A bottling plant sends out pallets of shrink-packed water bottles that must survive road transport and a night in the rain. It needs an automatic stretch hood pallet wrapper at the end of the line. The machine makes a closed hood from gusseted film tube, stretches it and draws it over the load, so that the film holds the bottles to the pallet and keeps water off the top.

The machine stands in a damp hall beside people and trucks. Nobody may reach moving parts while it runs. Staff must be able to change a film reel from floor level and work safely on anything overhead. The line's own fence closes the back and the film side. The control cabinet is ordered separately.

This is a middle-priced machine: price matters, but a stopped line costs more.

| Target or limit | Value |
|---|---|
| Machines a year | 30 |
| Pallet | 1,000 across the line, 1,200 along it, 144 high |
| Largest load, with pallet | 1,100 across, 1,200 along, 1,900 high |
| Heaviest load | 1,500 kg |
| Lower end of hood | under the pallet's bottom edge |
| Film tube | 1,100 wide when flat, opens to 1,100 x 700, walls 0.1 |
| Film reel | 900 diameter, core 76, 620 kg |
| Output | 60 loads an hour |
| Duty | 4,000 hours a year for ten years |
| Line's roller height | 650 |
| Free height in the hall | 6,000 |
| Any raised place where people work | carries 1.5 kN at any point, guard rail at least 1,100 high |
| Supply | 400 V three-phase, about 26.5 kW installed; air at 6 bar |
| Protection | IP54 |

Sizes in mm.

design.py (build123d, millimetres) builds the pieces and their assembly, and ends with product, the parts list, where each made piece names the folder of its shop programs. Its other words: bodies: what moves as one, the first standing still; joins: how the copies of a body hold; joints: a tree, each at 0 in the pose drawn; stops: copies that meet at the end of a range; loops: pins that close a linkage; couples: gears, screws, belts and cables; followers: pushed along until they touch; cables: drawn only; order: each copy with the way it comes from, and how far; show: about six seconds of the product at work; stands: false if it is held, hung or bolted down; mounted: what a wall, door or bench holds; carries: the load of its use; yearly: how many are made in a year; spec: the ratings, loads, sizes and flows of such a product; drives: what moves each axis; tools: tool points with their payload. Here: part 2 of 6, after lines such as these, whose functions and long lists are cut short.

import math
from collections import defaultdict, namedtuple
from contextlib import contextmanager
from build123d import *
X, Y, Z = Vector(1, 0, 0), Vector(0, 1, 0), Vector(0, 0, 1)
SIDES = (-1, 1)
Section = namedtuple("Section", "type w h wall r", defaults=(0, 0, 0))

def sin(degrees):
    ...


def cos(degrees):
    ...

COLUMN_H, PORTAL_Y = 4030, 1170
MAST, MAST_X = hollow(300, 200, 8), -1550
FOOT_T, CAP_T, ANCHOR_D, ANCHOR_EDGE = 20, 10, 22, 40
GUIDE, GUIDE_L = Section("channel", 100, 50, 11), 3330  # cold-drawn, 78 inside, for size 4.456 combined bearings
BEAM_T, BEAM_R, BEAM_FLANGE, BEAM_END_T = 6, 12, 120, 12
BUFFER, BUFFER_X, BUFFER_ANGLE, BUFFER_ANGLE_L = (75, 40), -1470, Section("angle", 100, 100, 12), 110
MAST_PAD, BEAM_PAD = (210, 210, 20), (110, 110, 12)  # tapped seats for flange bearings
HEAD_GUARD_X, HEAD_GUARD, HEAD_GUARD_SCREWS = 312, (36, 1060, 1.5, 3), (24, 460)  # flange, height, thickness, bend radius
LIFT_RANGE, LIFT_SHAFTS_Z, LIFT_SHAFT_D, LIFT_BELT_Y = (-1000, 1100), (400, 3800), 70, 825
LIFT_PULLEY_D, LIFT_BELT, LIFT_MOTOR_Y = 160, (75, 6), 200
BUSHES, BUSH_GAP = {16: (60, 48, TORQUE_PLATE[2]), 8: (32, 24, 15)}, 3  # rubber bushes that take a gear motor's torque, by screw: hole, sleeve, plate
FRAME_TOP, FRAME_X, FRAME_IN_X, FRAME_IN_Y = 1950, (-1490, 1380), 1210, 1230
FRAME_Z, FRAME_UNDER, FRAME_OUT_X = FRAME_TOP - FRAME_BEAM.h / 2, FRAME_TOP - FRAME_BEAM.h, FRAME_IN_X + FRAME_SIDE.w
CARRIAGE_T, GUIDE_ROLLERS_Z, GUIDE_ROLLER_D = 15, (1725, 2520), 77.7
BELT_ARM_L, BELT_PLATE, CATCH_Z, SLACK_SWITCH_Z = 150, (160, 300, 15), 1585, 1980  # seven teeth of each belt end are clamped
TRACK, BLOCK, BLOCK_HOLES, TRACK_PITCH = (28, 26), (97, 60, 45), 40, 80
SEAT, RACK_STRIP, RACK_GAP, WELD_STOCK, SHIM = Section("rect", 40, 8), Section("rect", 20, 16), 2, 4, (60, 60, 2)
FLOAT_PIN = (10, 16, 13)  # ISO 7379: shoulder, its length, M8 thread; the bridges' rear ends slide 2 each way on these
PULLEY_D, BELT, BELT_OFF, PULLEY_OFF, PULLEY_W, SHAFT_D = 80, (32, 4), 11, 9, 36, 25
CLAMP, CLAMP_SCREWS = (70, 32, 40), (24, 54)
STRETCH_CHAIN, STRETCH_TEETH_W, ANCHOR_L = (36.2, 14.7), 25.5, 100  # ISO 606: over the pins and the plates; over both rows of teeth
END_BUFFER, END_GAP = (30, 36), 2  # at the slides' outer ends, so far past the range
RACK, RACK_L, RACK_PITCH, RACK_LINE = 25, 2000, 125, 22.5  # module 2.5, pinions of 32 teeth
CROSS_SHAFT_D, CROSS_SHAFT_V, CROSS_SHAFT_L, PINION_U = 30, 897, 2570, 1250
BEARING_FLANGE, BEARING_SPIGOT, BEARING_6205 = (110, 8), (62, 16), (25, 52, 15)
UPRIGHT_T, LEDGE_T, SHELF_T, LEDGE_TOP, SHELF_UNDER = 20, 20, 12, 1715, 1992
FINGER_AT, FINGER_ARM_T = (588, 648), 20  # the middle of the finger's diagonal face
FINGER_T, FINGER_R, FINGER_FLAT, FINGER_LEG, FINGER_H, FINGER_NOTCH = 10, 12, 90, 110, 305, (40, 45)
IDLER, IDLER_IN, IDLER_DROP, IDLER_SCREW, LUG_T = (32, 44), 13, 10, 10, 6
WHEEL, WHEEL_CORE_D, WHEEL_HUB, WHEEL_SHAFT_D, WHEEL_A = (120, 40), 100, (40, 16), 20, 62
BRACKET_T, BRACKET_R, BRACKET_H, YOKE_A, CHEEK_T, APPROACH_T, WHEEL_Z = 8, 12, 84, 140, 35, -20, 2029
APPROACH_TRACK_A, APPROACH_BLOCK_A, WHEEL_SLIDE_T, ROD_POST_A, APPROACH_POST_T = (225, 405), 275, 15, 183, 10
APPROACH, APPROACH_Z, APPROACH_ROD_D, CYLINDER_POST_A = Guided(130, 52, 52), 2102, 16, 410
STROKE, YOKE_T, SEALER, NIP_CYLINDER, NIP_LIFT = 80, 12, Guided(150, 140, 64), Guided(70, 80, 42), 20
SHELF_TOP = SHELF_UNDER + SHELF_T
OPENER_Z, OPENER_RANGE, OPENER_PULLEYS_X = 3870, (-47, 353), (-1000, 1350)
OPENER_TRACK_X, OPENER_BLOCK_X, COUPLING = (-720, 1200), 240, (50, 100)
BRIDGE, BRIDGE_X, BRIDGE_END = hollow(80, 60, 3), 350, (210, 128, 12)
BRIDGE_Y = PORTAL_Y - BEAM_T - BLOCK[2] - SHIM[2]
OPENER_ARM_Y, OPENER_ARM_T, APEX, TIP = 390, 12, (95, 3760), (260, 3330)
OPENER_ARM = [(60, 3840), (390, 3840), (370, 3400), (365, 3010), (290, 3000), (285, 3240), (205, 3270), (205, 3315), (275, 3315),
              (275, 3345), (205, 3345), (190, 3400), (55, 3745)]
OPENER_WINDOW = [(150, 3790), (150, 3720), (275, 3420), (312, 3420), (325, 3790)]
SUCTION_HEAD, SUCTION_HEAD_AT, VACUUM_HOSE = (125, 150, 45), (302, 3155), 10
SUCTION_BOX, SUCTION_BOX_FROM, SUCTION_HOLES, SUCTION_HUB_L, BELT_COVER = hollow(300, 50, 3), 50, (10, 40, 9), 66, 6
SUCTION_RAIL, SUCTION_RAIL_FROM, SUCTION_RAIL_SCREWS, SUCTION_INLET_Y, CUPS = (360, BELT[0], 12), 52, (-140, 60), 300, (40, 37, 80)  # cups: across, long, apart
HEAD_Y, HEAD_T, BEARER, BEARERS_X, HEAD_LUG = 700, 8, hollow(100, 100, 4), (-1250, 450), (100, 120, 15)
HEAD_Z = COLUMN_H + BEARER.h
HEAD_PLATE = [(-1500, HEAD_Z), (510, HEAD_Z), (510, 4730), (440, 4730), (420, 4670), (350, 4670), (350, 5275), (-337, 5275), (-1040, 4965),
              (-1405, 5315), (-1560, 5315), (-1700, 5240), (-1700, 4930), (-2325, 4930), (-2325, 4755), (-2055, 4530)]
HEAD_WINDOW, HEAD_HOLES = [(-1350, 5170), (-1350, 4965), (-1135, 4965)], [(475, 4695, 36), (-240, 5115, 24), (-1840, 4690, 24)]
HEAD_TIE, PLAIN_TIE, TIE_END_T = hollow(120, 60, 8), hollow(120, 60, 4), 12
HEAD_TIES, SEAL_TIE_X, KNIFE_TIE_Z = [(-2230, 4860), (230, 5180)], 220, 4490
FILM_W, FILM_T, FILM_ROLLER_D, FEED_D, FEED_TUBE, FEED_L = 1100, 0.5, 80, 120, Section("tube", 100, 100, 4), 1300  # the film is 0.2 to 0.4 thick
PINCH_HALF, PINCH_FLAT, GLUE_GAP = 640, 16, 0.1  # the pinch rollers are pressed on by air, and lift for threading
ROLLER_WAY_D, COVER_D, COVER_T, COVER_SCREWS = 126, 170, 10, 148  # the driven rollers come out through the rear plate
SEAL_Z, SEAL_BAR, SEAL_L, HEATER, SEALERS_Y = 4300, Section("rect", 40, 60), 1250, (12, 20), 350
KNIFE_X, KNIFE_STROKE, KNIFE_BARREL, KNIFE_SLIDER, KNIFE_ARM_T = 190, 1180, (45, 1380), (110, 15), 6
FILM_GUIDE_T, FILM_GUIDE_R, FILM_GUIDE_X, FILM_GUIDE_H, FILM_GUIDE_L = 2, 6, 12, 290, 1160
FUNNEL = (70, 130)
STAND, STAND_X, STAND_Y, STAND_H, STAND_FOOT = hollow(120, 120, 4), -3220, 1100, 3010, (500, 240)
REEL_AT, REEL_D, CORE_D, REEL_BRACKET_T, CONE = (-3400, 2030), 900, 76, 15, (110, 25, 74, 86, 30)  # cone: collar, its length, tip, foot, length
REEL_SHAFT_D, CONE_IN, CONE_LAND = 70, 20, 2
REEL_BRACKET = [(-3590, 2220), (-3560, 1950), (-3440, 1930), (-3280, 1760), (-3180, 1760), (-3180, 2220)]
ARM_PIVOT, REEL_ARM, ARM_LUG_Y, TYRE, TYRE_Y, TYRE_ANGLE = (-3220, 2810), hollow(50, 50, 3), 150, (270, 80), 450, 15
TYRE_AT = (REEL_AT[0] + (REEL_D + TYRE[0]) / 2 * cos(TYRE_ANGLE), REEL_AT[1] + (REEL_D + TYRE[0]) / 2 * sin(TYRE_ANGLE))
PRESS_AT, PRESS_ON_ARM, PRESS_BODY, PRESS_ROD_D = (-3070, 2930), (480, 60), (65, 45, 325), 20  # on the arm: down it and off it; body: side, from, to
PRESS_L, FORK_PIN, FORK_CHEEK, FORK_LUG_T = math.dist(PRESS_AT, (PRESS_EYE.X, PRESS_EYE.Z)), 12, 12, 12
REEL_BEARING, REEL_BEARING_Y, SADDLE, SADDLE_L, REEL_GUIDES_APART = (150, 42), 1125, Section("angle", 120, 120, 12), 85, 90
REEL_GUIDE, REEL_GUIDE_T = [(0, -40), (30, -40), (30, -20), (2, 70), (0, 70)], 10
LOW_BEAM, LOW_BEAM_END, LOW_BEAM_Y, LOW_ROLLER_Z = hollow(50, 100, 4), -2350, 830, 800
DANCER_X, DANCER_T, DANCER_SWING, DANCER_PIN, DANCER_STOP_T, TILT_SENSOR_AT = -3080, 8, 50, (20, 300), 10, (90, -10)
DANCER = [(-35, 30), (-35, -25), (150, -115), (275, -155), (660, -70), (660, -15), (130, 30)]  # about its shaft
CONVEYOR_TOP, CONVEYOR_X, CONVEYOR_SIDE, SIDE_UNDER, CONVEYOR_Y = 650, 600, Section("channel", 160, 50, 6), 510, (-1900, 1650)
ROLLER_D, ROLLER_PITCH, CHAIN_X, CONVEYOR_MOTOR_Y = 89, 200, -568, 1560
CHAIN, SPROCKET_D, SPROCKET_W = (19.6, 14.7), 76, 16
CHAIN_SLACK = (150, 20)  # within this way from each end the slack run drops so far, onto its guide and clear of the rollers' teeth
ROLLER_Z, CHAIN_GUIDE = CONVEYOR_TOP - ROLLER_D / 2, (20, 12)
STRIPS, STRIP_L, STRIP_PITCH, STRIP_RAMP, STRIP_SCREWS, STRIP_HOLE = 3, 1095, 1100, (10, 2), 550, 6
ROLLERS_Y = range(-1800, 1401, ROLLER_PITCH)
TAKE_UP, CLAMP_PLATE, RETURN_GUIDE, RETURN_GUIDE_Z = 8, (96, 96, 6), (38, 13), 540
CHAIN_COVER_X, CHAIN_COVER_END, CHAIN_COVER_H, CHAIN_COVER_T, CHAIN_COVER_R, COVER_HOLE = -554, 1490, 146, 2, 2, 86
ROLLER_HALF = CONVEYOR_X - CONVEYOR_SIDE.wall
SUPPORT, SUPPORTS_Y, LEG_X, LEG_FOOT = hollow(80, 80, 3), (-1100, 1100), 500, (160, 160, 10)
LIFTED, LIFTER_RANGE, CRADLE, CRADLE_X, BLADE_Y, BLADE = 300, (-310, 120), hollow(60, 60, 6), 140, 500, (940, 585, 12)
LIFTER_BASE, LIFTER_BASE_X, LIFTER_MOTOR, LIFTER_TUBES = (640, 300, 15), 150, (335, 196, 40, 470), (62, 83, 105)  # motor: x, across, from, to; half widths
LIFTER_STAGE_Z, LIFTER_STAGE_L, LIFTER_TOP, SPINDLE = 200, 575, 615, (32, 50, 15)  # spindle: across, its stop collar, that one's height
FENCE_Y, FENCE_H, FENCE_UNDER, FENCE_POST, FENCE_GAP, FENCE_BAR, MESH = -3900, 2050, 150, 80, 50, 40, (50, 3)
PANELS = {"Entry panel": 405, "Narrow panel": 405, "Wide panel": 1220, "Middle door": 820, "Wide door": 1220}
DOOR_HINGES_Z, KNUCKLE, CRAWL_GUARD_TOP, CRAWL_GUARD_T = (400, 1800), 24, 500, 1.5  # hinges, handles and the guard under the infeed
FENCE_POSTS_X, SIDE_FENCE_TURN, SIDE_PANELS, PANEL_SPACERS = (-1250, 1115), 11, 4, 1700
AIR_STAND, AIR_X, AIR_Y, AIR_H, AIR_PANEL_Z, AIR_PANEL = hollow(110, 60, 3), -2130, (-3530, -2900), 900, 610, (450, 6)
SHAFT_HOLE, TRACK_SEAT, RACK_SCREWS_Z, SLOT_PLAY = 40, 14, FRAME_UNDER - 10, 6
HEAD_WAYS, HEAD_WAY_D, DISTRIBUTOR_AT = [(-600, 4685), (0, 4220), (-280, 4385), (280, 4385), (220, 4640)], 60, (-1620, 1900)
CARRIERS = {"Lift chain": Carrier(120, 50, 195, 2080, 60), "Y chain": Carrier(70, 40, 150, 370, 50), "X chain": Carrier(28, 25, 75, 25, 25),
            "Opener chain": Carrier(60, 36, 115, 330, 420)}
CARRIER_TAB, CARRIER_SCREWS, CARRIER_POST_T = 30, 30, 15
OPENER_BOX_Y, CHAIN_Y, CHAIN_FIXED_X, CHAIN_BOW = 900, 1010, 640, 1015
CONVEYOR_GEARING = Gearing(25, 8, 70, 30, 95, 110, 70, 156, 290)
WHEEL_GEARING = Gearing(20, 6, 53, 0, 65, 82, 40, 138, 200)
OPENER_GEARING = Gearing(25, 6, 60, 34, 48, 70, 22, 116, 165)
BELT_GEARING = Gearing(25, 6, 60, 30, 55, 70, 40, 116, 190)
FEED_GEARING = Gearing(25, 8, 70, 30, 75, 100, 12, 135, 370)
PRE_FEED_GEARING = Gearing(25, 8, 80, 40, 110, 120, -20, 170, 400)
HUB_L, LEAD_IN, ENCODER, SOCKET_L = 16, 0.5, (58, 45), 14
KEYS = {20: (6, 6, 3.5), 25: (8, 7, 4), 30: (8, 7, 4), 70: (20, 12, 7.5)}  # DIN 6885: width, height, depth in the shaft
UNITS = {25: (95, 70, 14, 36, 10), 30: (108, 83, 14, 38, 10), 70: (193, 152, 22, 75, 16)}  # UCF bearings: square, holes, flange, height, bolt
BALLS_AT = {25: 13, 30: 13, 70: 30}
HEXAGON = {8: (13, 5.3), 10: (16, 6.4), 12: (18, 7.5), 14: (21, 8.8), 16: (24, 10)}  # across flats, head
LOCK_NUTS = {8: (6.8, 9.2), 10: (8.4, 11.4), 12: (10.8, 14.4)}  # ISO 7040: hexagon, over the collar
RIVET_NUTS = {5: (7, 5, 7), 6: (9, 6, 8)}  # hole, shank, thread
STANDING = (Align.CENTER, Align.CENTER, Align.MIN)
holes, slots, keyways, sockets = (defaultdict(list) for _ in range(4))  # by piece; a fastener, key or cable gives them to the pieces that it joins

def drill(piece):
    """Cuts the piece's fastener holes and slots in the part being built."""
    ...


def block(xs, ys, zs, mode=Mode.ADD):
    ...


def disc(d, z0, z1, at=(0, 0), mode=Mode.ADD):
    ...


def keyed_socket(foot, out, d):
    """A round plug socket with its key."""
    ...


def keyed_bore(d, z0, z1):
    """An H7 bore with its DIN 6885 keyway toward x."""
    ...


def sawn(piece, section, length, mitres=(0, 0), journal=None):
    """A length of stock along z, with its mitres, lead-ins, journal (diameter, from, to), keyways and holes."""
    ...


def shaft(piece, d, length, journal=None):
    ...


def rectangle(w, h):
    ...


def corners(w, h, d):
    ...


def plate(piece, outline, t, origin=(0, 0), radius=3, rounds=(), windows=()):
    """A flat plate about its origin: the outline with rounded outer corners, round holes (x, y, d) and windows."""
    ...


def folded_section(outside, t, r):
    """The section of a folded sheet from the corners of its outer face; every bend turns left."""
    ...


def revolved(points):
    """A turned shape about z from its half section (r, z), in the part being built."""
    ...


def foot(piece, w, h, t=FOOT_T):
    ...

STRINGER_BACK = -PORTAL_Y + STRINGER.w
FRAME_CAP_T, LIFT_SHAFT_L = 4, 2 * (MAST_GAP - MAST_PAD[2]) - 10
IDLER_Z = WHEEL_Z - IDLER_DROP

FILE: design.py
def make_idler_lug():
    """About the idler's screw; x points out of the finger."""
    seat, face = LEDGE_TOP + FINGER_ARM_T + FINGER_H - FINGER_NOTCH[1] - IDLER_Z, IDLER_IN - FINGER_T
    return plate("Idler lug", [(face, seat - 45), (face, seat), (12, seat), (12, 12), (-13, 12), (-13, seat - 10)], LUG_T, radius=2)


BRACKET_OUTSIDE = [(20, -CHEEK_T), (YOKE_A, -CHEEK_T), (YOKE_A, -APPROACH_T + BLOCK[1] / 2)]


def make_wheel_bracket():
    """The cheek carries the gear motor, the short leg is welded to the wheel slide."""
    with BuildPart() as part:
        extrude(folded_section(BRACKET_OUTSIDE, BRACKET_T, BRACKET_R), amount=BRACKET_H / 2, dir=Z, both=True)
        drill("Wheel bracket")
    return part.part


def make_wheel_slide():
    """About its block; x points away from the finger."""
    half = BLOCK[1] / 2
    return plate("Wheel slide", [(YOKE_A - APPROACH_BLOCK_A, -half), (35, -half), (35, half), (YOKE_A - APPROACH_BLOCK_A, half)], WHEEL_SLIDE_T)


def make_rod_post():
    """About the cylinder's axis."""
    foot_z = SHELF_TOP + BLOCK[2] + WHEEL_SLIDE_T - APPROACH_Z
    return plate("Rod post", [(-24, foot_z), (24, foot_z), (15, 15), (-15, 15)], APPROACH_POST_T)


def make_cylinder_post():
    """About the cylinder's axis."""
    half = APPROACH.wide / 2 + 2
    return plate("Cylinder post", [(-half, SHELF_TOP - APPROACH_Z), (half, SHELF_TOP - APPROACH_Z), (half, half), (-half, half)], APPROACH_POST_T)


def make_wheel_core():
    bore, half, (hub, long) = WHEEL_SHAFT_D / 2, WHEEL[1] / 2, WHEEL_HUB
    with BuildPart() as part:
        revolved([(bore + 0.5, -half), (WHEEL_CORE_D / 2 - 1, -half), (WHEEL_CORE_D / 2, 1 - half), (WHEEL_CORE_D / 2, half), (hub / 2, half),
                  (hub / 2, half + long - 1), (hub / 2 - 1, half + long), (bore, half + long), (bore, 0.5 - half)])
        keyed_bore(WHEEL_SHAFT_D, -half, half + long)
        drill("Wheel core")
    return part.part


def make_wheel_tread():
    return sawn("Wheel tread", Section("tube", WHEEL[0], WHEEL[0], (WHEEL[0] - WHEEL_CORE_D) / 2), WHEEL[1])


def make_wheel_shaft():
    return shaft("Wheel shaft", WHEEL_SHAFT_D, WHEEL[1] / 2 + WHEEL_HUB[1] + CHEEK_T + WHEEL_GEARING.wide + HUB_L)


# ---------------------------------------------------------------- made pieces: openers and film head


def driven_length(gearing, half):
    """A shaft through two plates whose outer faces lie at +-half, with a gear motor on one and a flange bearing on the other."""
    return 2 * half + gearing.stand + gearing.wide + HUB_L + UNITS[SHAFT_D][3]


def make_front_opener_shaft():
    return shaft("Front opener shaft", SHAFT_D, PORTAL_Y + OPENER_GEARING.stand + OPENER_GEARING.wide + HUB_L - 1)


def make_rear_opener_shaft():
    return shaft("Rear opener shaft", SHAFT_D, PORTAL_Y + BEAM_PAD[2] + UNITS[SHAFT_D][3] - 1)


def make_bridge():
    return sawn("Bridge", BRIDGE, 2 * (BRIDGE_Y - BRIDGE_END[2]))


def make_bridge_end():
    return plate("Bridge end", rectangle(*BRIDGE_END[:2]), BRIDGE_END[2])


def make_floating_end():
    return plate("Floating end", rectangle(*BRIDGE_END[:2]), BRIDGE_END[2])


CHAIN_TOP = COLUMN_H - BEAM_T - CARRIER_POST_T
CHAIN_HANGER_Z = (CHAIN_TOP - 2 * CARRIERS["Opener chain"].bend, OPENER_Z + 20)


def make_chain_bracket():
    """Under a cross beam's top flange; about the chain's screws."""
    half, reach = CARRIER_TAB / 2 + 5, PORTAL_Y - BEAM_FLANGE + 50 - CHAIN_Y
    return plate("Chain bracket", [(-half, -CARRIER_SCREWS), (half, -CARRIER_SCREWS), (half, reach), (-half, reach)], CARRIER_POST_T)


def make_chain_hanger():
    return plate("Chain hanger", rectangle(CARRIERS["Opener chain"].wide, CHAIN_HANGER_Z[1] - CHAIN_HANGER_Z[0]), CARRIER_POST_T)


def make_opener_drive_arm():
    return plate("Opener drive arm", OPENER_ARM, OPENER_ARM_T, TIP, 8, windows=[OPENER_WINDOW])


def make_opener_bearing_arm():
    return plate("Opener bearing arm", OPENER_ARM, OPENER_ARM_T, TIP, 8, windows=[OPENER_WINDOW])


def make_suction_box():
    return sawn("Suction box", SUCTION_BOX, 2 * OPENER_ARM_Y)


def make_tip_shaft():
    return shaft("Tip shaft", SHAFT_D, driven_length(BELT_GEARING, OPENER_ARM_Y + OPENER_ARM_T))


def make_head_bearer():
    return sawn("Head bearer", BEARER, PORTAL_Y - STRINGER_BACK - 2)


def make_head_lug():
    return plate("Head lug", rectangle(*HEAD_LUG[:2]), HEAD_LUG[2])


def make_front_head_plate():
    return plate("Front head plate", HEAD_PLATE, HEAD_T, (0, HEAD_Z), 12, [*HEAD_HOLES, (*HEAD_WAYS[0], HEAD_WAY_D)], [HEAD_WINDOW])


def make_rear_head_plate():
    return plate("Rear head plate", HEAD_PLATE, HEAD_T, (0, HEAD_Z), 12, [HEAD_HOLES[0], *[(*p, HEAD_WAY_D) for p in HEAD_WAYS]])


def make_bearing_cover():
    with BuildPart() as part:
        with BuildSketch():
            Circle(COVER_D / 2)
            Circle(SHAFT_HOLE / 2, mode=Mode.SUBTRACT)
        extrude(amount=COVER_T)
        drill("Bearing cover")
    return part.part


def make_head_tie():
    return sawn("Head tie", PLAIN_TIE, 2 * (HEAD_Y - TIE_END_T))


def make_seal_tie():
    return sawn("Seal tie", HEAD_TIE, 2 * (HEAD_Y - TIE_END_T))


def make_knife_tie():
    return sawn("Knife tie", HEAD_TIE, 2 * (HEAD_Y - TIE_END_T))


def make_tie_end():
    return plate("Tie end", rectangle(HEAD_TIE.w, HEAD_TIE.h), TIE_END_T, radius=PLAIN_TIE.r)


def make_feed_shaft():
    return shaft("Feed shaft", SHAFT_D, driven_length(FEED_GEARING, HEAD_Y + HEAD_T) + COVER_T)


def make_pre_feed_shaft():
    return shaft("Pre feed shaft", SHAFT_D, driven_length(PRE_FEED_GEARING, HEAD_Y + HEAD_T) + COVER_T)


def make_roller_tube():
    return sawn("Roller tube", FEED_TUBE, FEED_L)


def make_roller_disc():
    with BuildPart() as part:
        with BuildSketch():
            Circle(FEED_TUBE.w / 2 - FEED_TUBE.wall - 0.1)
            Circle(SHAFT_D / 2 + 0.1, mode=Mode.SUBTRACT)
        extrude(amount=10)
    return part.part


def make_roller_cover():
    return sawn("Roller cover", Section("tube", FEED_D, FEED_D, (FEED_D - FEED_TUBE.w) / 2 - GLUE_GAP), FEED_L)


def make_seal_bar():
    return sawn("Seal bar", SEAL_BAR, SEAL_L)


def make_knife_arm():
    return plate("Knife arm", [(20, -20), (KNIFE_X - 25, -45), (KNIFE_X + 22, -45), (KNIFE_X + 22, 45), (KNIFE_X - 25, 45), (20, 20)], KNIFE_ARM_T)


GUIDE_OUTSIDE = [(0, FILM_GUIDE_H), (0, FUNNEL[1]), (FUNNEL[0], 0), (SEAL_TIE_X + 40 - FILM_GUIDE_X, 0)]


def make_film_guide():
    with BuildPart() as part:
        extrude(folded_section(GUIDE_OUTSIDE, FILM_GUIDE_T, FILM_GUIDE_R), amount=FILM_GUIDE_L / 2, dir=Z, both=True)
        drill("Film guide")
    return part.part


HEAD_GUARD_OUTSIDE = [(HEAD_GUARD[0], HEAD_Y), (0, HEAD_Y), (0, -HEAD_Y), (HEAD_GUARD[0], -HEAD_Y)]


def make_head_guard():
    """Shuts blade, heaters and nips off from the side deck."""
    _, high, t, r = HEAD_GUARD
    with BuildPart() as part:
        extrude(folded_section(HEAD_GUARD_OUTSIDE, t, r), amount=high / 2, dir=Z, both=True)
        drill("Head guard")
    return part.part


# ---------------------------------------------------------------- made pieces: reel stand, conveyor, air stand

STAND_IN, STAND_OUT = STAND_Y - STAND.h / 2, STAND_Y + STAND.h / 2
ARM_L = math.dist(ARM_PIVOT, TYRE_AT)
LOW_BEAM_X, STAND_TIE_Z = STAND_X + STAND.w / 2, STAND_H - STAND.h / 2 - 10


def make_stand_post():
    return sawn("Stand post", STAND, STAND_H - FOOT_T - FRAME_CAP_T)


def make_stand_cap():
    return plate("Stand cap", rectangle(STAND.w, STAND.h), FRAME_CAP_T, radius=STAND.r)


def make_stand_foot():
    return foot("Stand foot", *STAND_FOOT)


def make_stand_tie():
    return sawn("Stand tie", STAND, 2 * STAND_IN)


def make_reel_bracket():
    return plate("Reel bracket", REEL_BRACKET, REEL_BRACKET_T, REEL_AT, 10, [(*REEL_AT, 60)])


def make_saddle():
    """An angle, lying as an open vee: the reel is lifted out with its shaft and bearings."""
    return sawn("Saddle", SADDLE, SADDLE_L)


def make_reel_guide():
    return plate("Reel guide", REEL_GUIDE, REEL_GUIDE_T, radius=0)


DANCER_HALF, DANCER_JAW = LOW_BEAM_Y - BEAM_PAD[2] - 2, DANCER_PIN[1] * sin(DANCER_SWING / 2) + DANCER_PIN[0] / 2


def make_dancer_arm():
    return plate("Dancer arm", DANCER, DANCER_T, radius=15, rounds=[(0, 0, SHAFT_D + 0.4)])


def make_dancer_shaft():
    return shaft("Dancer shaft", SHAFT_D, 2 * DANCER_HALF)


def make_dancer_pin():
    return shaft("Dancer pin", DANCER_PIN[0], LOW_BEAM_Y - 2 - HEAD_Y - DANCER_T)


def make_dancer_stop():
    """Its two jaws meet the dancer's pin; about the pin at half its swing."""
    jaw = DANCER_JAW
    return plate("Dancer stop", [(-90, -jaw - 35), (10, -jaw - 35), (10, -jaw), (-48, -jaw), (-48, jaw), (10, jaw), (10, jaw + 35), (-90, jaw + 35)], DANCER_STOP_T)


def fork_lug(piece, back, half):
    """About the pin, with its foot at x = -back."""
    return plate(piece, [(-back, -half), (16, -16), (16, 16), (-back, half)], FORK_LUG_T)


def make_cylinder_lug():
    return fork_lug("Cylinder lug", PRESS_AT[0] - LOW_BEAM_X, 35)


def make_rod_lug():
    return fork_lug("Rod lug", PRESS_ON_ARM[1] - REEL_ARM.w / 2, 25)


def make_low_beam():
    return sawn("Low beam", LOW_BEAM, LOW_BEAM_END - LOW_BEAM_X)


def make_low_leg():
    return sawn("Low leg", LOW_BEAM, LOW_ROLLER_Z - LOW_BEAM.h / 2 - LEG_FOOT[2])


def make_leg_foot():
    w, h, t = LEG_FOOT
    return plate("Leg foot", rectangle(w, h), t, radius=10, rounds=corners(w - 36, h - 36, 14))


def make_reel_shaft():
    return shaft("Reel shaft", REEL_SHAFT_D, 2 * (REEL_BEARING_Y - 3))


CONE_SHOULDER = CONE_IN - CONE[4] - CONE_LAND


def cone_d(z):
    return CONE[2] + (CONE[3] - CONE[2]) * (CONE_IN - z) / CONE[4]


def make_reel_cone():
    """Wedges into the 3 inch core; z = 0 is the core's end."""
    (collar, collar_l, tip, foot_d, _), bore = CONE, REEL_SHAFT_D / 2
    back = CONE_SHOULDER - collar_l
    with BuildPart() as part:
        revolved([(bore + 0.5, back), (collar / 2 - 1, back), (collar / 2, back + 1), (collar / 2, CONE_SHOULDER), (foot_d / 2, CONE_SHOULDER),
                  (foot_d / 2, CONE_SHOULDER + CONE_LAND), (tip / 2, CONE_IN), (bore, CONE_IN), (bore, back + 0.5)])
        drill("Reel cone")
    return part.part


def make_arm_lug():
    high = STAND_TIE_Z - STAND.h / 2 - ARM_PIVOT[1]
    return plate("Arm lug", [(-50, -52), (50, -52), (50, high), (-50, high)], 10)


def make_arm_pivot():
    return shaft("Arm pivot", SHAFT_D, 2 * ARM_LUG_Y - 4)


def make_reel_arm():
    return sawn("Reel arm", REEL_ARM, ARM_L - 60)


def make_arm_plate():
    """About the tyres' shaft; x runs up the arm."""
    return plate("Arm plate", [(-55, -55), (70, -55), (70, -25), (190, -25), (190, 25), (70, 25), (70, 55), (-55, 55)], 10)


def make_tyre_shaft():
    return shaft("Tyre shaft", SHAFT_D, 2 * TYRE_Y + TYRE[1] + 2 * HUB_L)


def make_drive_side():
    return sawn("Drive side", CONVEYOR_SIDE, CONVEYOR_Y[1] - CONVEYOR_Y[0])


def make_plain_side():
    return sawn("Plain side", CONVEYOR_SIDE, CONVEYOR_Y[1] - CONVEYOR_Y[0])


def make_support_beam():
    return sawn("Support beam", SUPPORT, 2 * CONVEYOR_X)


def make_support_leg():
    return sawn("Support leg", SUPPORT, SIDE_UNDER - SUPPORT.h - LEG_FOOT[2])


def make_sprocket_shaft():
    return shaft("Sprocket shaft", SHAFT_D, CONVEYOR_X + CHAIN_X + SPROCKET_W / 2 + CONVEYOR_GEARING.stand + CONVEYOR_GEARING.wide + 2 * HUB_L)


def make_clamp_plate():
    return plate("Clamp plate", rectangle(*CLAMP_PLATE[:2]), CLAMP_PLATE[2], rounds=[(0, 0, SHAFT_D + 10)])


CHAIN_COVER_OUTSIDE = [(1 - ROLLER_HALF - CHAIN_COVER_X, CONVEYOR_Y[0]), (0, CONVEYOR_Y[0]), (0, CHAIN_COVER_END)]


def make_chain_cover():
    """Closes the drive side's channel toward the rollers and at its upstream end."""
    with BuildPart() as part:
        extrude(folded_section(CHAIN_COVER_OUTSIDE, CHAIN_COVER_T, CHAIN_COVER_R), amount=CHAIN_COVER_H / 2, dir=Z, both=True)
        with BuildSketch(Plane.YZ):
            with Locations(*[(y, ROLLER_Z - SIDE_UNDER - CONVEYOR_SIDE.w / 2) for y in ROLLERS_Y]):
                Circle(COVER_HOLE / 2)
        extrude(amount=-CHAIN_COVER_T, mode=Mode.SUBTRACT)
        drill("Chain cover")
    return part.part


# From the middle of one entry panel's free stile to the other's
CRAWL_GUARD_X = [x - s * (FENCE_POST / 2 + FENCE_GAP + PANELS["Entry panel"] - FENCE_BAR / 2) for s, x in zip(SIDES, FENCE_POSTS_X)]


def make_crawl_guard():
    return plate("Crawl guard", rectangle(CRAWL_GUARD_X[1] - CRAWL_GUARD_X[0] + FENCE_BAR, CRAWL_GUARD_TOP - FENCE_UNDER), CRAWL_GUARD_T)

def make_cradle_tube():
    return sawn("Cradle tube", CRADLE, 2 * BLADE_Y - BLADE[2])


def make_lifter_blade():
    w, h, t = BLADE
    return plate("Lifter blade", [(-180, 0), (180, 0), (w / 2, h - 90), (w / 2, h), (-w / 2, h), (-w / 2, h - 90)], t, radius=8,
                 windows=[[(-130, 110), (130, 110), (w / 2 - 120, h - 110), (120 - w / 2, h - 110)]])


def make_air_post():
    return sawn("Air post", AIR_STAND, AIR_H - AIR_STAND.h - LEG_FOOT[2])


def make_air_beam():
    return sawn("Air beam", AIR_STAND, AIR_Y[1] - AIR_Y[0] + AIR_STAND.h)


def make_air_panel():
    return plate("Air panel", rectangle(AIR_Y[1] - AIR_Y[0] + AIR_STAND.h, AIR_PANEL[0]), AIR_PANEL[1])


# ---------------------------------------------------------------- bought pieces: standard parts


def make_bolt(d, length):
    across, head = HEXAGON[d]
    with BuildPart() as part:
        with BuildSketch():
            RegularPolygon(across / 2, 6, major_radius=False)
        extrude(amount=head)
        disc(d, -length, 0)
    return part.part


def make_lock_nut(d):
    across, (high, collar) = HEXAGON[d][0], LOCK_NUTS[d]
    with BuildPart() as part:
        with BuildSketch():
            RegularPolygon(across / 2, 6, major_radius=False)
        extrude(amount=high)
        disc(0.9 * across, high, collar)
        disc(d, 0, collar, mode=Mode.SUBTRACT)
    return part.part


def make_rivet_nut(d):
    """Flush with the wall on z = 0; its bulge behind the wall is left off"""
    outer, shank, thread = RIVET_NUTS[d]
    return ring(f"Rivet nut M{d}", 0, outer, -shank - thread, 0)


def hexagon_socket(across, top, deep):
    with BuildSketch(Plane.XY.offset(top)) as sketch:
        RegularPolygon(across / 2, 6, major_radius=False)
    extrude(sketch.sketch, amount=-deep, mode=Mode.SUBTRACT)


def make_screw(d, length):
    head, across = {4: (7, 3), 5: (8.5, 4), 6: (10, 5), 8: (13, 6), 10: (16, 8), 12: (18, 10)}[d]
    with BuildPart() as part:
        disc(head, 0, d)
        disc(d, -length, 0)
        hexagon_socket(across, d, 0.55 * d)
    return part.part


def make_sunk_screw(d, length):
    with BuildPart() as part:
        revolved([(0, -length), (d / 2, -length), (d / 2, -0.62 * d), (1.12 * d, 0), (0, 0)])
        hexagon_socket(5, 0, 3.8)
    return part.part


def make_set_screw(d, length):
    with BuildPart() as part:
        disc(d, -length, 0)
        hexagon_socket(d / 2, 0, d / 2)
    return part.part


FORK_GAP = FORK_LUG_T + 1
SHOULDER_L = FORK_CHEEK + FORK_GAP


def make_shoulder_screw():
    with BuildPart() as part:
        disc(18, 0, 9)
        disc(FORK_PIN - 0.04, -SHOULDER_L, 0)
        disc(10, -SHOULDER_L - FORK_CHEEK, -SHOULDER_L)
        hexagon_socket(6, 9, 5)
    return part.part


def make_float_pin():
    d, shoulder, thread = FLOAT_PIN
    with BuildPart() as part:
        disc(16, 0, 7)
        disc(d - 0.04, -shoulder, 0)
        disc(8, -shoulder - thread, -shoulder)
        hexagon_socket(5, 7, 4)
    return part.part


def make_key(d, length):
    with BuildPart() as part:
        with BuildSketch():
            SlotOverall(length, KEYS[d][0])
        extrude(amount=KEYS[d][1])
    return part.part


def ring(piece, bore, d, z0, z1):
    with BuildPart() as part:
        disc(d, z0, z1)
        if bore:
            disc(bore, z0, z1, mode=Mode.SUBTRACT)
        drill(piece)
    return part.part


def make_ball_bearing_outer():
    return ring("Ball bearing outer", 33.7, BEARING_6205[1], 0, BEARING_6205[2])


def make_ball_bearing_inner():
    return ring("Ball bearing inner", BEARING_6205[0], 33.6, 0, BEARING_6205[2])


def make_bush_rubber(d):
    """0.3 larger than its hole."""
    outer, sleeve, t = BUSHES[d]
    return ring(f"Bush rubber {d}", sleeve, outer + 0.3, BUSH_GAP, BUSH_GAP + t)


def make_bush_sleeve(d):
    _, sleeve, t = BUSHES[d]
    return ring(f"Bush sleeve {d}", 0, sleeve, 0, t + 2 * BUSH_GAP)


# ---------------------------------------------------------------- bought pieces: drives, guides and bearings


def hub_d(bore):
    return {20: 36, 25: 45, 30: 50, 70: 100}[bore]


def motor_socket(g):
    return Vector(g.box + 0.52 * g.motor_l, g.offset + math.copysign(0.62 * g.motor_d, g.offset), g.stand + g.wide / 2)


def make_gear_motor(piece, g, encoder=False):
    """Mounting face on z = 0, hollow shaft along z, motor along x: gearbox, finned stator, brake under the fan cowl, terminal box."""
    top, r, middle, side = g.stand + g.wide, g.motor_d / 2, g.stand + g.wide / 2, math.copysign(1, g.offset)
    half, neck = max(g.square / 2 + 1.6 * g.screw + 4, 0.8 * g.box), 0.1 * g.motor_l
    with BuildPart() as part:
        with BuildSketch(Plane.XY.offset(g.stand)):
            RectangleRounded(2 * half, 2 * half, 0.3 * half)
        extrude(amount=g.wide)
        if g.stand:
            with BuildSketch():
                RectangleRounded(g.square + 3 * g.screw, g.square + 3 * g.screw, g.screw)
            extrude(amount=g.stand)
        with Locations(Plane((0, g.offset, middle), x_dir=Y, z_dir=X)):
            disc(0.94 * g.wide, -0.92 * g.box, g.box)
            disc(2 * r, g.box, g.box + neck)
            disc(1.7 * r, g.box + neck, g.box + 0.62 * g.motor_l)
            disc(2 * r, g.box + 0.62 * g.motor_l, g.box + 0.94 * g.motor_l)
            with Locations((0, 0, g.box + 0.94 * g.motor_l)):
                Cone(r, 0.8 * r, 0.06 * g.motor_l, align=STANDING)
            with Locations((0, 0, g.box + neck)), PolarLocations(0.88 * r, 18, 10):
                Box(0.2 * r, 0.08 * r, 0.52 * g.motor_l, align=STANDING)
            block((side * 0.6 * r, side * 1.45 * r), (-0.6 * r, 0.6 * r), (g.box + 1.5 * neck, g.box + 0.52 * g.motor_l))
            if encoder:
                disc(ENCODER[0], g.box + g.motor_l, g.box + g.motor_l + ENCODER[1])
        keyed_socket(motor_socket(g), X, 0.34 * r)
        disc(hub_d(g.bore) + 0.1, 0, top, mode=Mode.SUBTRACT)
        drill(piece)
    return part.part


def make_hollow_shaft(piece, g):
    top = g.stand + g.wide + HUB_L
    with BuildPart() as part:
        disc(hub_d(g.bore), 1, top)
        keyed_bore(g.bore, 1, top)
        drill(piece)
    return part.part


def make_flange_bearing(d):
    square, _, flange, high, _ = UNITS[d]
    with BuildPart() as part:
        with BuildSketch():
            RectangleRounded(square, square, 12)
        extrude(amount=flange)
        disc(0.72 * square, flange, high - 12)
        disc(hub_d(d) - 5.9, 0, high, mode=Mode.SUBTRACT)
        disc(hub_d(d) + 4.1, BALLS_AT[d] - 5.05, BALLS_AT[d] + 5.05, mode=Mode.SUBTRACT)
        drill(f"Flange bearing {d}")
    return part.part


def make_reel_bearing():
    with BuildPart() as part:
        disc(REEL_BEARING[0], 0, REEL_BEARING[1])
        chamfer(part.edges().filter_by(GeomType.CIRCLE), 2)
        disc(hub_d(REEL_SHAFT_D) - 5.9, 0, REEL_BEARING[1], mode=Mode.SUBTRACT)
        disc(hub_d(REEL_SHAFT_D) + 4.1, BALLS_AT[REEL_SHAFT_D] - 5.05, BALLS_AT[REEL_SHAFT_D] + 5.05, mode=Mode.SUBTRACT)
    return part.part


def make_bearing_insert(d, piece=None):
    """The inner ring, with its row of balls as a collar"""
    with BuildPart() as part:
        disc(hub_d(d) - 6, 4, UNITS[d][3])
        disc(hub_d(d) + 4, BALLS_AT[d] - 5, BALLS_AT[d] + 5)
        disc(d, 0, UNITS[d][3], mode=Mode.SUBTRACT)
        drill(piece or f"Bearing insert {d}")
    return part.part


def make_track(piece, length):
    """Along x, on z = 0."""
    wide, high = TRACK
    with BuildPart() as part:
        block((-length / 2, length / 2), (-wide / 2, wide / 2), (0, high))
        for s in SIDES:
            block((-length / 2, length / 2), (s * wide / 2, s * (wide / 2 - 3)), (8, 17), Mode.SUBTRACT)
        for h in holes[piece]:
            if h.kind == "plain":
                disc(14, h.at.Z, high, (h.at.X, 0), Mode.SUBTRACT)
        drill(piece)
    return part.part


def make_block(piece):
    long, wide, high = BLOCK
    with BuildPart() as part:
        block((-long / 2, long / 2), (-wide / 2, wide / 2), (6, high))
        block((-long / 2, long / 2), (-TRACK[0] / 2 - 0.03, TRACK[0] / 2 + 0.03), (0, TRACK[1] + 0.03), Mode.SUBTRACT)
        for s in SIDES:
            block((-long / 2, long / 2), (s * (TRACK[0] / 2 + 1), s * (TRACK[0] / 2 - 2.5)), (8.5, 16.97))
        drill(piece)
    return part.part


def flanged(d, belt, wide):
    """A belt pulley's rim from z = 0, in the part being built."""
    lip = (wide - belt[0]) / 2 - 0.3
    disc(d - belt[1], 0, wide)
    disc(d + 2 * belt[1] + 4, 0, lip)
    disc(d + 2 * belt[1] + 4, wide - lip, wide)


def make_pulley():
    with BuildPart() as part:
        flanged(PULLEY_D, BELT, PULLEY_W)
        disc(hub_d(SHAFT_D), PULLEY_W, PULLEY_W + HUB_L)
        keyed_bore(SHAFT_D, 0, PULLEY_W + HUB_L)
        drill("Pulley")
    return part.part


def make_shaft_coupling(bore):
    d, long = COUPLING
    with BuildPart() as part:
        disc(d, -long / 2, long / 2)
        chamfer(part.edges().filter_by(GeomType.CIRCLE), 1)
        keyed_bore(bore, -long / 2, long / 2)
        drill(f"Shaft coupling {bore}")
    return part.part


def make_idler_pulley():
    with BuildPart() as part:
        flanged(PULLEY_D, BELT, PULLEY_W)
        disc(30.1, 0, PULLEY_W, mode=Mode.SUBTRACT)
    return part.part


def make_idler_hub():
    return ring("Idler hub", 0, 30, 0, PULLEY_OFF + PULLEY_W + 1)


def chain_wheel(long):
    """A duplex sprocket on its boss, in the part being built."""
    disc(hub_d(SHAFT_D), 0, long)
    middle = BELT_OFF - PULLEY_OFF + STRETCH_CHAIN[0] / 2
    disc(PULLEY_D - STRETCH_CHAIN[1], middle - STRETCH_TEETH_W / 2, middle + STRETCH_TEETH_W / 2)


def make_stretch_sprocket():
    with BuildPart() as part:
        chain_wheel(PULLEY_W + HUB_L)
        keyed_bore(SHAFT_D, 0, PULLEY_W + HUB_L)
        drill("Stretch sprocket")
    return part.part


def make_idler_sprocket():
    with BuildPart() as part:
        chain_wheel(PULLEY_W)
        disc(30.1, 0, PULLEY_W, mode=Mode.SUBTRACT)
    return part.part


def make_sprocket_hub():
    return ring("Sprocket hub", 0, 30, 0, PULLEY_OFF + PULLEY_W + 1)


def make_suction_rail():
    """Along x, its back on z = 0. One inlet feeds a row of ports, each with a flow valve."""
    (long, wide, t), (d, pitch, count) = SUCTION_RAIL, SUCTION_HOLES
    with BuildPart() as part:
        Box(long, wide, t, align=STANDING)
        with Locations((0, 0, t / 2)), GridLocations(pitch, 1, count, 1):
            Cylinder(d / 2, t / 2, align=STANDING, mode=Mode.SUBTRACT)
        disc(d, 0, t, mode=Mode.SUBTRACT)
        for x in SUCTION_RAIL_SCREWS:
            disc(10, EAR_T, t, (x, 0), Mode.SUBTRACT)
        drill("Suction rail")
    return part.part


def make_suction_hub():
    return ring("Suction hub", 0, 30, 0, SUCTION_HUB_L)


def make_lift_pulley():
    wide = LIFT_BELT[0] + 10
    with BuildPart() as part:
        flanged(LIFT_PULLEY_D, LIFT_BELT, wide)
        disc(hub_d(LIFT_SHAFT_D), wide, wide + HUB_L)
        keyed_bore(LIFT_SHAFT_D, 0, wide + HUB_L)
        drill("Lift pulley")
    return part.part


def make_belt(centres, d, belt, cover=0):
    """A belt or chain along x, on wheels of pitch diameter d. It is laid on open and joined in place."""
    with BuildPart() as part:
        with BuildSketch():
            SlotCenterToCenter(centres, d + belt[1] + 2 * cover)
            SlotCenterToCenter(centres, d - belt[1] + 0.04, mode=Mode.SUBTRACT)
        extrude(amount=belt[0])
    return part.part


def make_belt_clamp():
    """In a block's coordinates; grips the run at +y."""
    long, wide, high = CLAMP
    with BuildPart() as part:
        block((-long / 2, long / 2), (BLOCK[1] / 2 + 2, BLOCK[1] / 2 + 2 + wide), (BLOCK[2] + SHIM[2] - high, BLOCK[2] + SHIM[2]))
        block((-long / 2, long / 2), ((PULLEY_D - BELT[1]) / 2, (PULLEY_D + BELT[1]) / 2 + 0.02), (BELT_OFF - 0.2, BELT_OFF + BELT[0] + 0.2), Mode.SUBTRACT)
        drill("Belt clamp")
    return part.part


def make_chain_anchor():
    """In a block's coordinates; the run at +y is pinned to it."""
    inner, (wide, high), start = (PULLEY_D - STRETCH_CHAIN[1]) / 2, STRETCH_CHAIN, BELT_OFF - SEAT.h
    with BuildPart() as part:
        block((-ANCHOR_L / 2, ANCHOR_L / 2), (inner, CLAMP_SCREWS[1] + 10), (0, BLOCK[2]))
        block((-ANCHOR_L / 2, ANCHOR_L / 2), (inner, inner + high + 0.02), (start - 0.2, start + wide + 0.2), Mode.SUBTRACT)
        drill("Chain anchor")
    return part.part


def make_lift_clamp():
    w, h, _ = BELT_PLATE
    run = -FRAME_OUT_X - BELT_ARM_L - BELT_PLATE[2] - MAST_X - LIFT_PULLEY_D / 2
    with BuildPart() as part:
        block((-w / 2, w / 2), (-h / 2, h / 2), (0, 2 * run))
        block((-LIFT_BELT[0] / 2 - 0.3, LIFT_BELT[0] / 2 + 0.3), (-h / 2, h / 2), (run - LIFT_BELT[1] / 2 - 0.02, run + LIFT_BELT[1] / 2), Mode.SUBTRACT)
        drill("Lift clamp")
    return part.part


CARRIAGE_GAP = FRAME_IN_Y - CARRIAGE_T - PORTAL_Y


def make_guide_roller():
    """A combined bearing on its flange plate: the ring runs between the channel's flanges, the small roller on its web."""
    web = CARRIAGE_GAP + GUIDE.h - GUIDE.wall
    with BuildPart() as part:
        block((-60, 60), (-60, 60), (0, 25))
        disc(45, 25, CARRIAGE_GAP + 6)
        disc(GUIDE_ROLLER_D, CARRIAGE_GAP + 6, web - 4)
        with Locations(Plane((0, 0, web - 12.1), z_dir=X)):
            Cylinder(12, 14)
        drill("Guide roller")
    return part.part


def make_fall_catch():
    """Its jaws straddle the channel's inner flange, and a spring shuts them when the air fails or the governor's wheel runs too fast on that flange."""
    flange = GUIDE.w / 2 - GUIDE.wall / 2
    with BuildPart() as part:
        block((-40, 80), (-72, 72), (0, CARRIAGE_GAP - 3))
        block((flange - 32, flange + 32), (-72, 72), (CARRIAGE_GAP - 3, CARRIAGE_GAP + 32))
        disc(60, CARRIAGE_GAP - 3, CARRIAGE_GAP + 32, (flange + GUIDE.wall / 2 + 31, 0))
        block((flange - GUIDE.wall / 2 - 1, flange + GUIDE.wall / 2 + 1), (-72, 72), (CARRIAGE_GAP - 2, CARRIAGE_GAP + 32), Mode.SUBTRACT)
        drill("Fall catch")
    return part.part


def make_buffer():
    with BuildPart() as part:
        disc(BUFFER[0], 0, BUFFER[1])
        fillet(part.edges().sort_by(Axis.Z)[-1], 8)
        drill("Buffer")
    return part.part


def make_end_buffer():
    with BuildPart() as part:
        disc(END_BUFFER[0], 0, END_BUFFER[1])
        fillet(part.edges().sort_by(Axis.Z)[-1], 4)
        disc(10, EAR_T, END_BUFFER[1], mode=Mode.SUBTRACT)
        drill("End buffer")
    return part.part


def make_rack():
    """Tapped from the side, under the teeth. These point toward +z, and are drawn at their pitch line"""
    with BuildPart() as part:
        block((-RACK_L / 2, RACK_L / 2), (-RACK / 2, RACK / 2), (0, RACK_LINE - 0.2))
        drill("Rack")
    return part.part


def make_pinion():
    with BuildPart() as part:
        disc(PULLEY_D, -RACK / 2, RACK / 2)
        disc(hub_d(CROSS_SHAFT_D), RACK / 2, CROSS_SHAFT_L / 2 - PINION_U)
        keyed_bore(CROSS_SHAFT_D, -RACK, 2 * RACK)
        drill("Pinion")
    return part.part


def guided_rods(c, extra, z0, z1, mode):
    for x, d in ((-0.36 * c.wide, 16), (0, 14), (0.36 * c.wide, 16)):
        disc(d + extra, z0, z1, (x, 0), mode)


def make_guided_cylinder(piece, c):
    """Pushes toward +z from its front face on z = 0."""
    with BuildPart() as part:
        with BuildSketch():
            RectangleRounded(c.wide, c.high, 4)
        extrude(amount=-c.length)
        guided_rods(c, 0.06, 4 - c.length, 0, Mode.SUBTRACT)
        drill(piece)
    return part.part


def make_yoke(piece, c):
    with BuildPart() as part:
        block((2 - c.wide / 2, c.wide / 2 - 2), (2 - c.high / 2, c.high / 2 - 2), (0, YOKE_T))
        guided_rods(c, 0, 6 - c.length, 0, Mode.ADD)
        drill(piece)
    return part.part


def make_approach_cylinder():
    """Pushes toward +z from its front face on z = 0."""
    with BuildPart() as part:
        with BuildSketch():
            RectangleRounded(APPROACH.wide, APPROACH.high, 4)
        extrude(amount=-APPROACH.length)
        disc(APPROACH_ROD_D + 0.06, 14 - APPROACH.length, 0, mode=Mode.SUBTRACT)
        drill("Approach cylinder")
    return part.part


def make_approach_rod():
    """Its end on z = 0."""
    return ring("Approach rod", 0, APPROACH_ROD_D, 12 - APPROACH.length, 0)


def fork(z0, z1):
    """A clevis whose pin lies along y, in the part being built."""
    half = FORK_GAP / 2 + FORK_CHEEK
    block((-15, 15), (-half, half), (z0, z1))
    block((-15, 15), (-FORK_GAP / 2, FORK_GAP / 2), (z0, z1 - math.copysign(14, z1 - z0)), Mode.SUBTRACT)


def make_press_cylinder():
    """From its pin on z = 0."""
    side, z0, z1 = PRESS_BODY
    with BuildPart() as part:
        with BuildSketch(Plane.XY.offset(z0)):
            RectangleRounded(side, side, 10)
        extrude(amount=z1 - z0)
        fork(-15, z0)
        disc(PRESS_ROD_D + 0.06, z0 + 10, z1, mode=Mode.SUBTRACT)
        drill("Press cylinder")
    return part.part


def make_press_rod():
    with BuildPart() as part:
        disc(PRESS_ROD_D, PRESS_BODY[1] + 65, PRESS_L - 45)
        fork(PRESS_L + 15, PRESS_L - 45)
        drill("Press rod")
    return part.part


def make_finger_idler():
    return ring("Finger idler", 18.06, IDLER[0], -IDLER[1] / 2, IDLER[1] / 2)


def make_idler_sleeve():
    return ring("Idler sleeve", 0, 18, -IDLER[1] / 2 - 1, IDLER[1] / 2 + 1)


def make_film_roller():
    return ring("Film roller", 20.1, FILM_ROLLER_D, 15 - HEAD_Y, HEAD_Y - 15)


def make_film_axle():
    return ring("Film axle", 0, 20, -HEAD_Y, HEAD_Y)


def make_pinch_roller():
    return ring("Pinch roller", 20.1, FILM_ROLLER_D, -PINCH_HALF, PINCH_HALF)


def make_pinch_axle():
    """With a flat foot at each end, for the yokes."""
    with BuildPart() as part:
        disc(20, 2 - HEAD_Y, HEAD_Y - 2)
        for s in SIDES:
            for k in SIDES:
                block((k * PINCH_FLAT / 2, k * PINCH_FLAT), (-10, 10), (s * (PINCH_HALF + 10), s * HEAD_Y), Mode.SUBTRACT)
        drill("Pinch axle")
    return part.part


def make_conveyor_roller():
    """With its sprocket"""
    with BuildPart() as part:
        disc(ROLLER_D, CHAIN_X + 22, ROLLER_HALF - 8)
        disc(50, CHAIN_X, CHAIN_X + 22)
        disc(SPROCKET_D - CHAIN[1], CHAIN_X - SPROCKET_W / 2, CHAIN_X + SPROCKET_W / 2)
        disc(20.1, -ROLLER_HALF, ROLLER_HALF, mode=Mode.SUBTRACT)
    return part.part


def make_roller_axle():
    return ring("Roller axle", 0, 20, -ROLLER_HALF, ROLLER_HALF)


def make_sprocket():
    with BuildPart() as part:
        disc(SPROCKET_D - CHAIN[1], 0, SPROCKET_W)
        disc(hub_d(SHAFT_D), SPROCKET_W, SPROCKET_W + HUB_L)
        keyed_bore(SHAFT_D, 0, SPROCKET_W + HUB_L)
        drill("Sprocket")
    return part.part


def make_chain():
    """Along x, with y up. Only its upper run meshes with the rollers between its ends."""
    half, (run, drop) = (CONVEYOR_MOTOR_Y - ROLLERS_Y[0]) / 2, CHAIN_SLACK
    with BuildPart() as part:
        for r, mode in (((SPROCKET_D + CHAIN[1]) / 2, Mode.ADD), ((SPROCKET_D - CHAIN[1]) / 2 + 0.02, Mode.SUBTRACT)):
            with BuildSketch():
                Polygon((-half, 0), (run - half, -drop), (half - run, -drop), (half, 0), align=None)
                offset(amount=r)
            extrude(amount=CHAIN[0], mode=mode)
    return part.part


def guide_strip(xs, back, face):
    """A strip along y, from its back to its running face in z, which is ramped at both ends; in the part being built."""
    half, (run, drop) = STRIP_L / 2, STRIP_RAMP
    end = face + math.copysign(drop, back - face)
    with BuildSketch(Plane.YZ.offset(xs[0])) as sketch:
        Polygon((-half, back), (half, back), (half, end), (half - run, face), (run - half, face), (-half, end), align=None)
    extrude(sketch.sketch, amount=xs[1] - xs[0], dir=X)


def make_chain_guide():
    w, t = CHAIN_GUIDE
    with BuildPart() as part:
        guide_strip((-w / 2, w / 2), 0, -t)
        drill("Chain guide")
    return part.part


def make_return_guide():
    w, t = RETURN_GUIDE
    with BuildPart() as part:
        guide_strip((0, w), -t, 0)
        drill("Return guide")
    return part.part


def make_heater():
    with BuildPart() as part:
        block((0, HEATER[0]), (-SEAL_L / 2 + 20, SEAL_L / 2 - 20), (-HEATER[1] / 2, HEATER[1] / 2))
        chamfer(part.edges().filter_by(Axis.Y).group_by(Axis.X)[0], 4)
        drill("Heater")
    return part.part


def make_knife_cylinder():
    side, long = KNIFE_BARREL
    with BuildPart() as part:
        block((-side / 2, side / 2), (-long / 2, long / 2), (0, side))
        block((-4, 4), (30 - long / 2, long / 2 - 30), (side - 12, side), Mode.SUBTRACT)
        drill("Knife cylinder")
    return part.part


def make_knife_slider():
    side, (long, high) = KNIFE_BARREL[0], KNIFE_SLIDER
    with BuildPart() as part:
        block((-side / 2, side / 2), (-long / 2, long / 2), (side + 0.05, side + high))
        block((-3.95, 3.95), (10 - long / 2, long / 2 - 10), (side - 10, side + 1))
        drill("Knife slider")
    return part.part


def make_blade():
    """A pointed film blade, bevelled on both edges."""
    with BuildPart() as part:
        with BuildSketch():
            Polygon((-35, 0), (15, -20), (65, -20), (65, 20), (15, 20), align=None)
        extrude(amount=1.5)
        for s in SIDES:
            inward = Vector(20, -50 * s).normalized()
            split(bisect_by=Plane((-35, 0, 0.1), z_dir=Z * cos(20) - inward * sin(20)), keep=Keep.BOTTOM)
        drill("Blade")
    return part.part


def make_tyre():
    with BuildPart() as part:
        disc(TYRE[0], -TYRE[1] / 2, TYRE[1] / 2)
        fillet(part.edges().filter_by(GeomType.CIRCLE), 25)
        disc(130, -TYRE[1], TYRE[1], mode=Mode.SUBTRACT)
    return part.part


def make_tyre_rim():
    half = TYRE[1] / 2
    with BuildPart() as part:
        revolved([(0, -half), (25, -half), (25, -8), (58, -14), (61, 5 - half), (65, 5 - half), (65, half - 5), (61, half - 5), (58, 14), (25, 8),
                  (hub_d(SHAFT_D) / 2, half), (hub_d(SHAFT_D) / 2, half + HUB_L), (0, half + HUB_L)])
        keyed_bore(SHAFT_D, -half, half + HUB_L)
        drill("Tyre rim")
    return part.part


def make_lifter_column():
    """The upright brake motor turns the spindle's nut by a belt in the flat case on the base."""
    (x, d, z0, z1), half = LIFTER_MOTOR, LIFTER_TUBES[0]
    with BuildPart() as part:
        with Locations((LIFTER_BASE_X, 0, 0)):
            Box(*LIFTER_BASE, align=STANDING)
            with GridLocations(LIFTER_BASE[0] - 50, LIFTER_BASE[1] - 50, 2, 2):
                Cylinder(9, LIFTER_BASE[2], align=STANDING, mode=Mode.SUBTRACT)
        block((-half - 18, x), (-half - 18, half + 18), (LIFTER_BASE[2], z0))
        disc(d + 10, LIFTER_BASE[2], z0, (x, 0))
        block((-half, half), (-half, half), (z0, LIFTER_TOP))
        disc(SPINDLE[0] + 0.1, 100, LIFTER_TOP, mode=Mode.SUBTRACT)
        disc(SPINDLE[1] + 0.2, 100, LIFTER_TOP - 15, mode=Mode.SUBTRACT)
        disc(d, z0, z0 + 40, (x, 0))
        disc(0.85 * d, z0 + 40, z1 - 150, (x, 0))
        disc(d, z1 - 150, z1, (x, 0))
        with Locations((x, 0, z0 + 40)), PolarLocations(0.44 * d, 18, 10):
            Box(0.1 * d, 0.04 * d, z1 - z0 - 190, align=STANDING)
        block((x - 55, x + 55), (-0.7 * d, -0.3 * d), (z0 + 80, z0 + 220))
        keyed_socket((x, -0.7 * d, z0 + 150), -Y, 30)
    return part.part


def make_lifter_stage():
    inner, outer, _ = LIFTER_TUBES
    with BuildPart() as part:
        with BuildSketch():
            Rectangle(2 * outer, 2 * outer)
            Rectangle(2 * inner + 0.2, 2 * inner + 0.2, mode=Mode.SUBTRACT)
        extrude(amount=LIFTER_STAGE_L)
    return part.part


def make_lifter_sleeve():
    with BuildPart() as part:
        inner, outer = LIFTER_TUBES[1] + 0.1, LIFTER_TUBES[2]
        block((-CRADLE_X - CRADLE.w / 2, CRADLE_X + CRADLE.w / 2), (-120, 120), (-15, 0))
        block((-outer, outer), (-outer, outer), (0, 578))
        block((-inner, inner), (-inner, inner), (-15, 568), Mode.SUBTRACT)
        collar = LIFTER_TOP - 15 - (CONVEYOR_TOP + LIFTED - BLADE[1] + LIFTER_RANGE[1])
        disc(SPINDLE[0], collar, 568)
        disc(SPINDLE[1], collar - SPINDLE[2], collar)
        drill("Lifter sleeve")
    return part.part


def make_hinge_pin():
    with BuildPart() as part:
        disc(24, -40, 0)
        block((-12, 12), (-25, 0), (-40, 0))
        disc(10, 0, 35)
    return part.part


def make_hinge_socket():
    with BuildPart() as part:
        disc(24, 0.05, 40)
        block((-40, 0), (0, 12), (0.05, 40))
        disc(10.06, 0, 36, mode=Mode.SUBTRACT)
    return part.part


def knuckle(d, y0, y1, mode=Mode.ADD):
    with Locations(Plane((0, y0, 0), z_dir=Y)):
        Cylinder(d / 2, y1 - y0, align=STANDING, mode=mode)


def make_door_hinge():
    """The post's leaf with the pin, which lies along y; z points to the outside of the fence."""
    r = KNUCKLE / 2
    with BuildPart() as part:
        block((-FENCE_GAP / 2 - FENCE_POST + 10, 0), (-45, 45), (-r, EAR_T - r))
        knuckle(KNUCKLE, -45, 45)
        block((-r - 2, r), (-20.1, 20.1), (-r, r), Mode.SUBTRACT)
        knuckle(10, -21, 21)
        drill("Door hinge")
    return part.part


def make_door_strap():
    r, stile = KNUCKLE / 2, (FENCE_GAP / 2, FENCE_GAP / 2 + FENCE_BAR)
    with BuildPart() as part:
        block((0, stile[1]), (-20, 20), (-r, EAR_T - r))
        block(stile, (-20, 20), (-r - (FENCE_POST - FENCE_BAR) / 2, -r))
        knuckle(KNUCKLE, -20, 20)
        knuckle(10.06, -20, 20, Mode.SUBTRACT)
        drill("Door strap")
    return part.part


def make_door_catch():
    """On the inside of its post; x points to the door, which shuts against its magnet."""
    stile = (FENCE_POST / 2 + FENCE_GAP, FENCE_POST / 2 + FENCE_GAP + FENCE_BAR)
    with BuildPart() as part:
        block((10 - FENCE_POST / 2, stile[1]), (-35, 35), (0, EAR_T))
        block(stile, (-35, 35), ((FENCE_BAR - FENCE_POST) / 2, 0))
        drill("Door catch")
    return part.part


# ---------------------------------------------------------------- bought pieces: controls, fence; loads and film

CASES = {"Terminal box": (240, 400, 120), "Head box": (300, 200, 100), "Frame box": (150, 200, 240), "Valve manifold": (70, 180, 70),
         "Limit switch": (32, 80, 32), "Hand valve": (60, 110, 50), "Air distributor": (60, 160, 40),
         "Height sensor": (50, 70, 45), "Photocell": (24, 60, 32), "Gate switch": (46, 76, 55), "Stop button": (72, 110, 60), "Light curtain": (55, 660, 45),
         "Muting sensor": (24, 60, 280), "Reflector": (24, 60, 280), "Slack switch": (40, 80, 32), "Tilt sensor": (30, 70, 25), "Key switch": (72, 110, 60),
         "Opener box": (BRIDGE.w, 120, 110), "Suction head": SUCTION_HEAD, "Air service unit": (260, 240, 70)}
EAR_T = 6


def bellows_cup(r, long):
    with BuildPart(mode=Mode.PRIVATE) as cup:
        revolved([(3, -1), (9, -1), (9, long - 27), (r - 2, long - 19), (11, long - 11), (r, long), (r - 2, long), (3, long - 11)])
    return cup.part
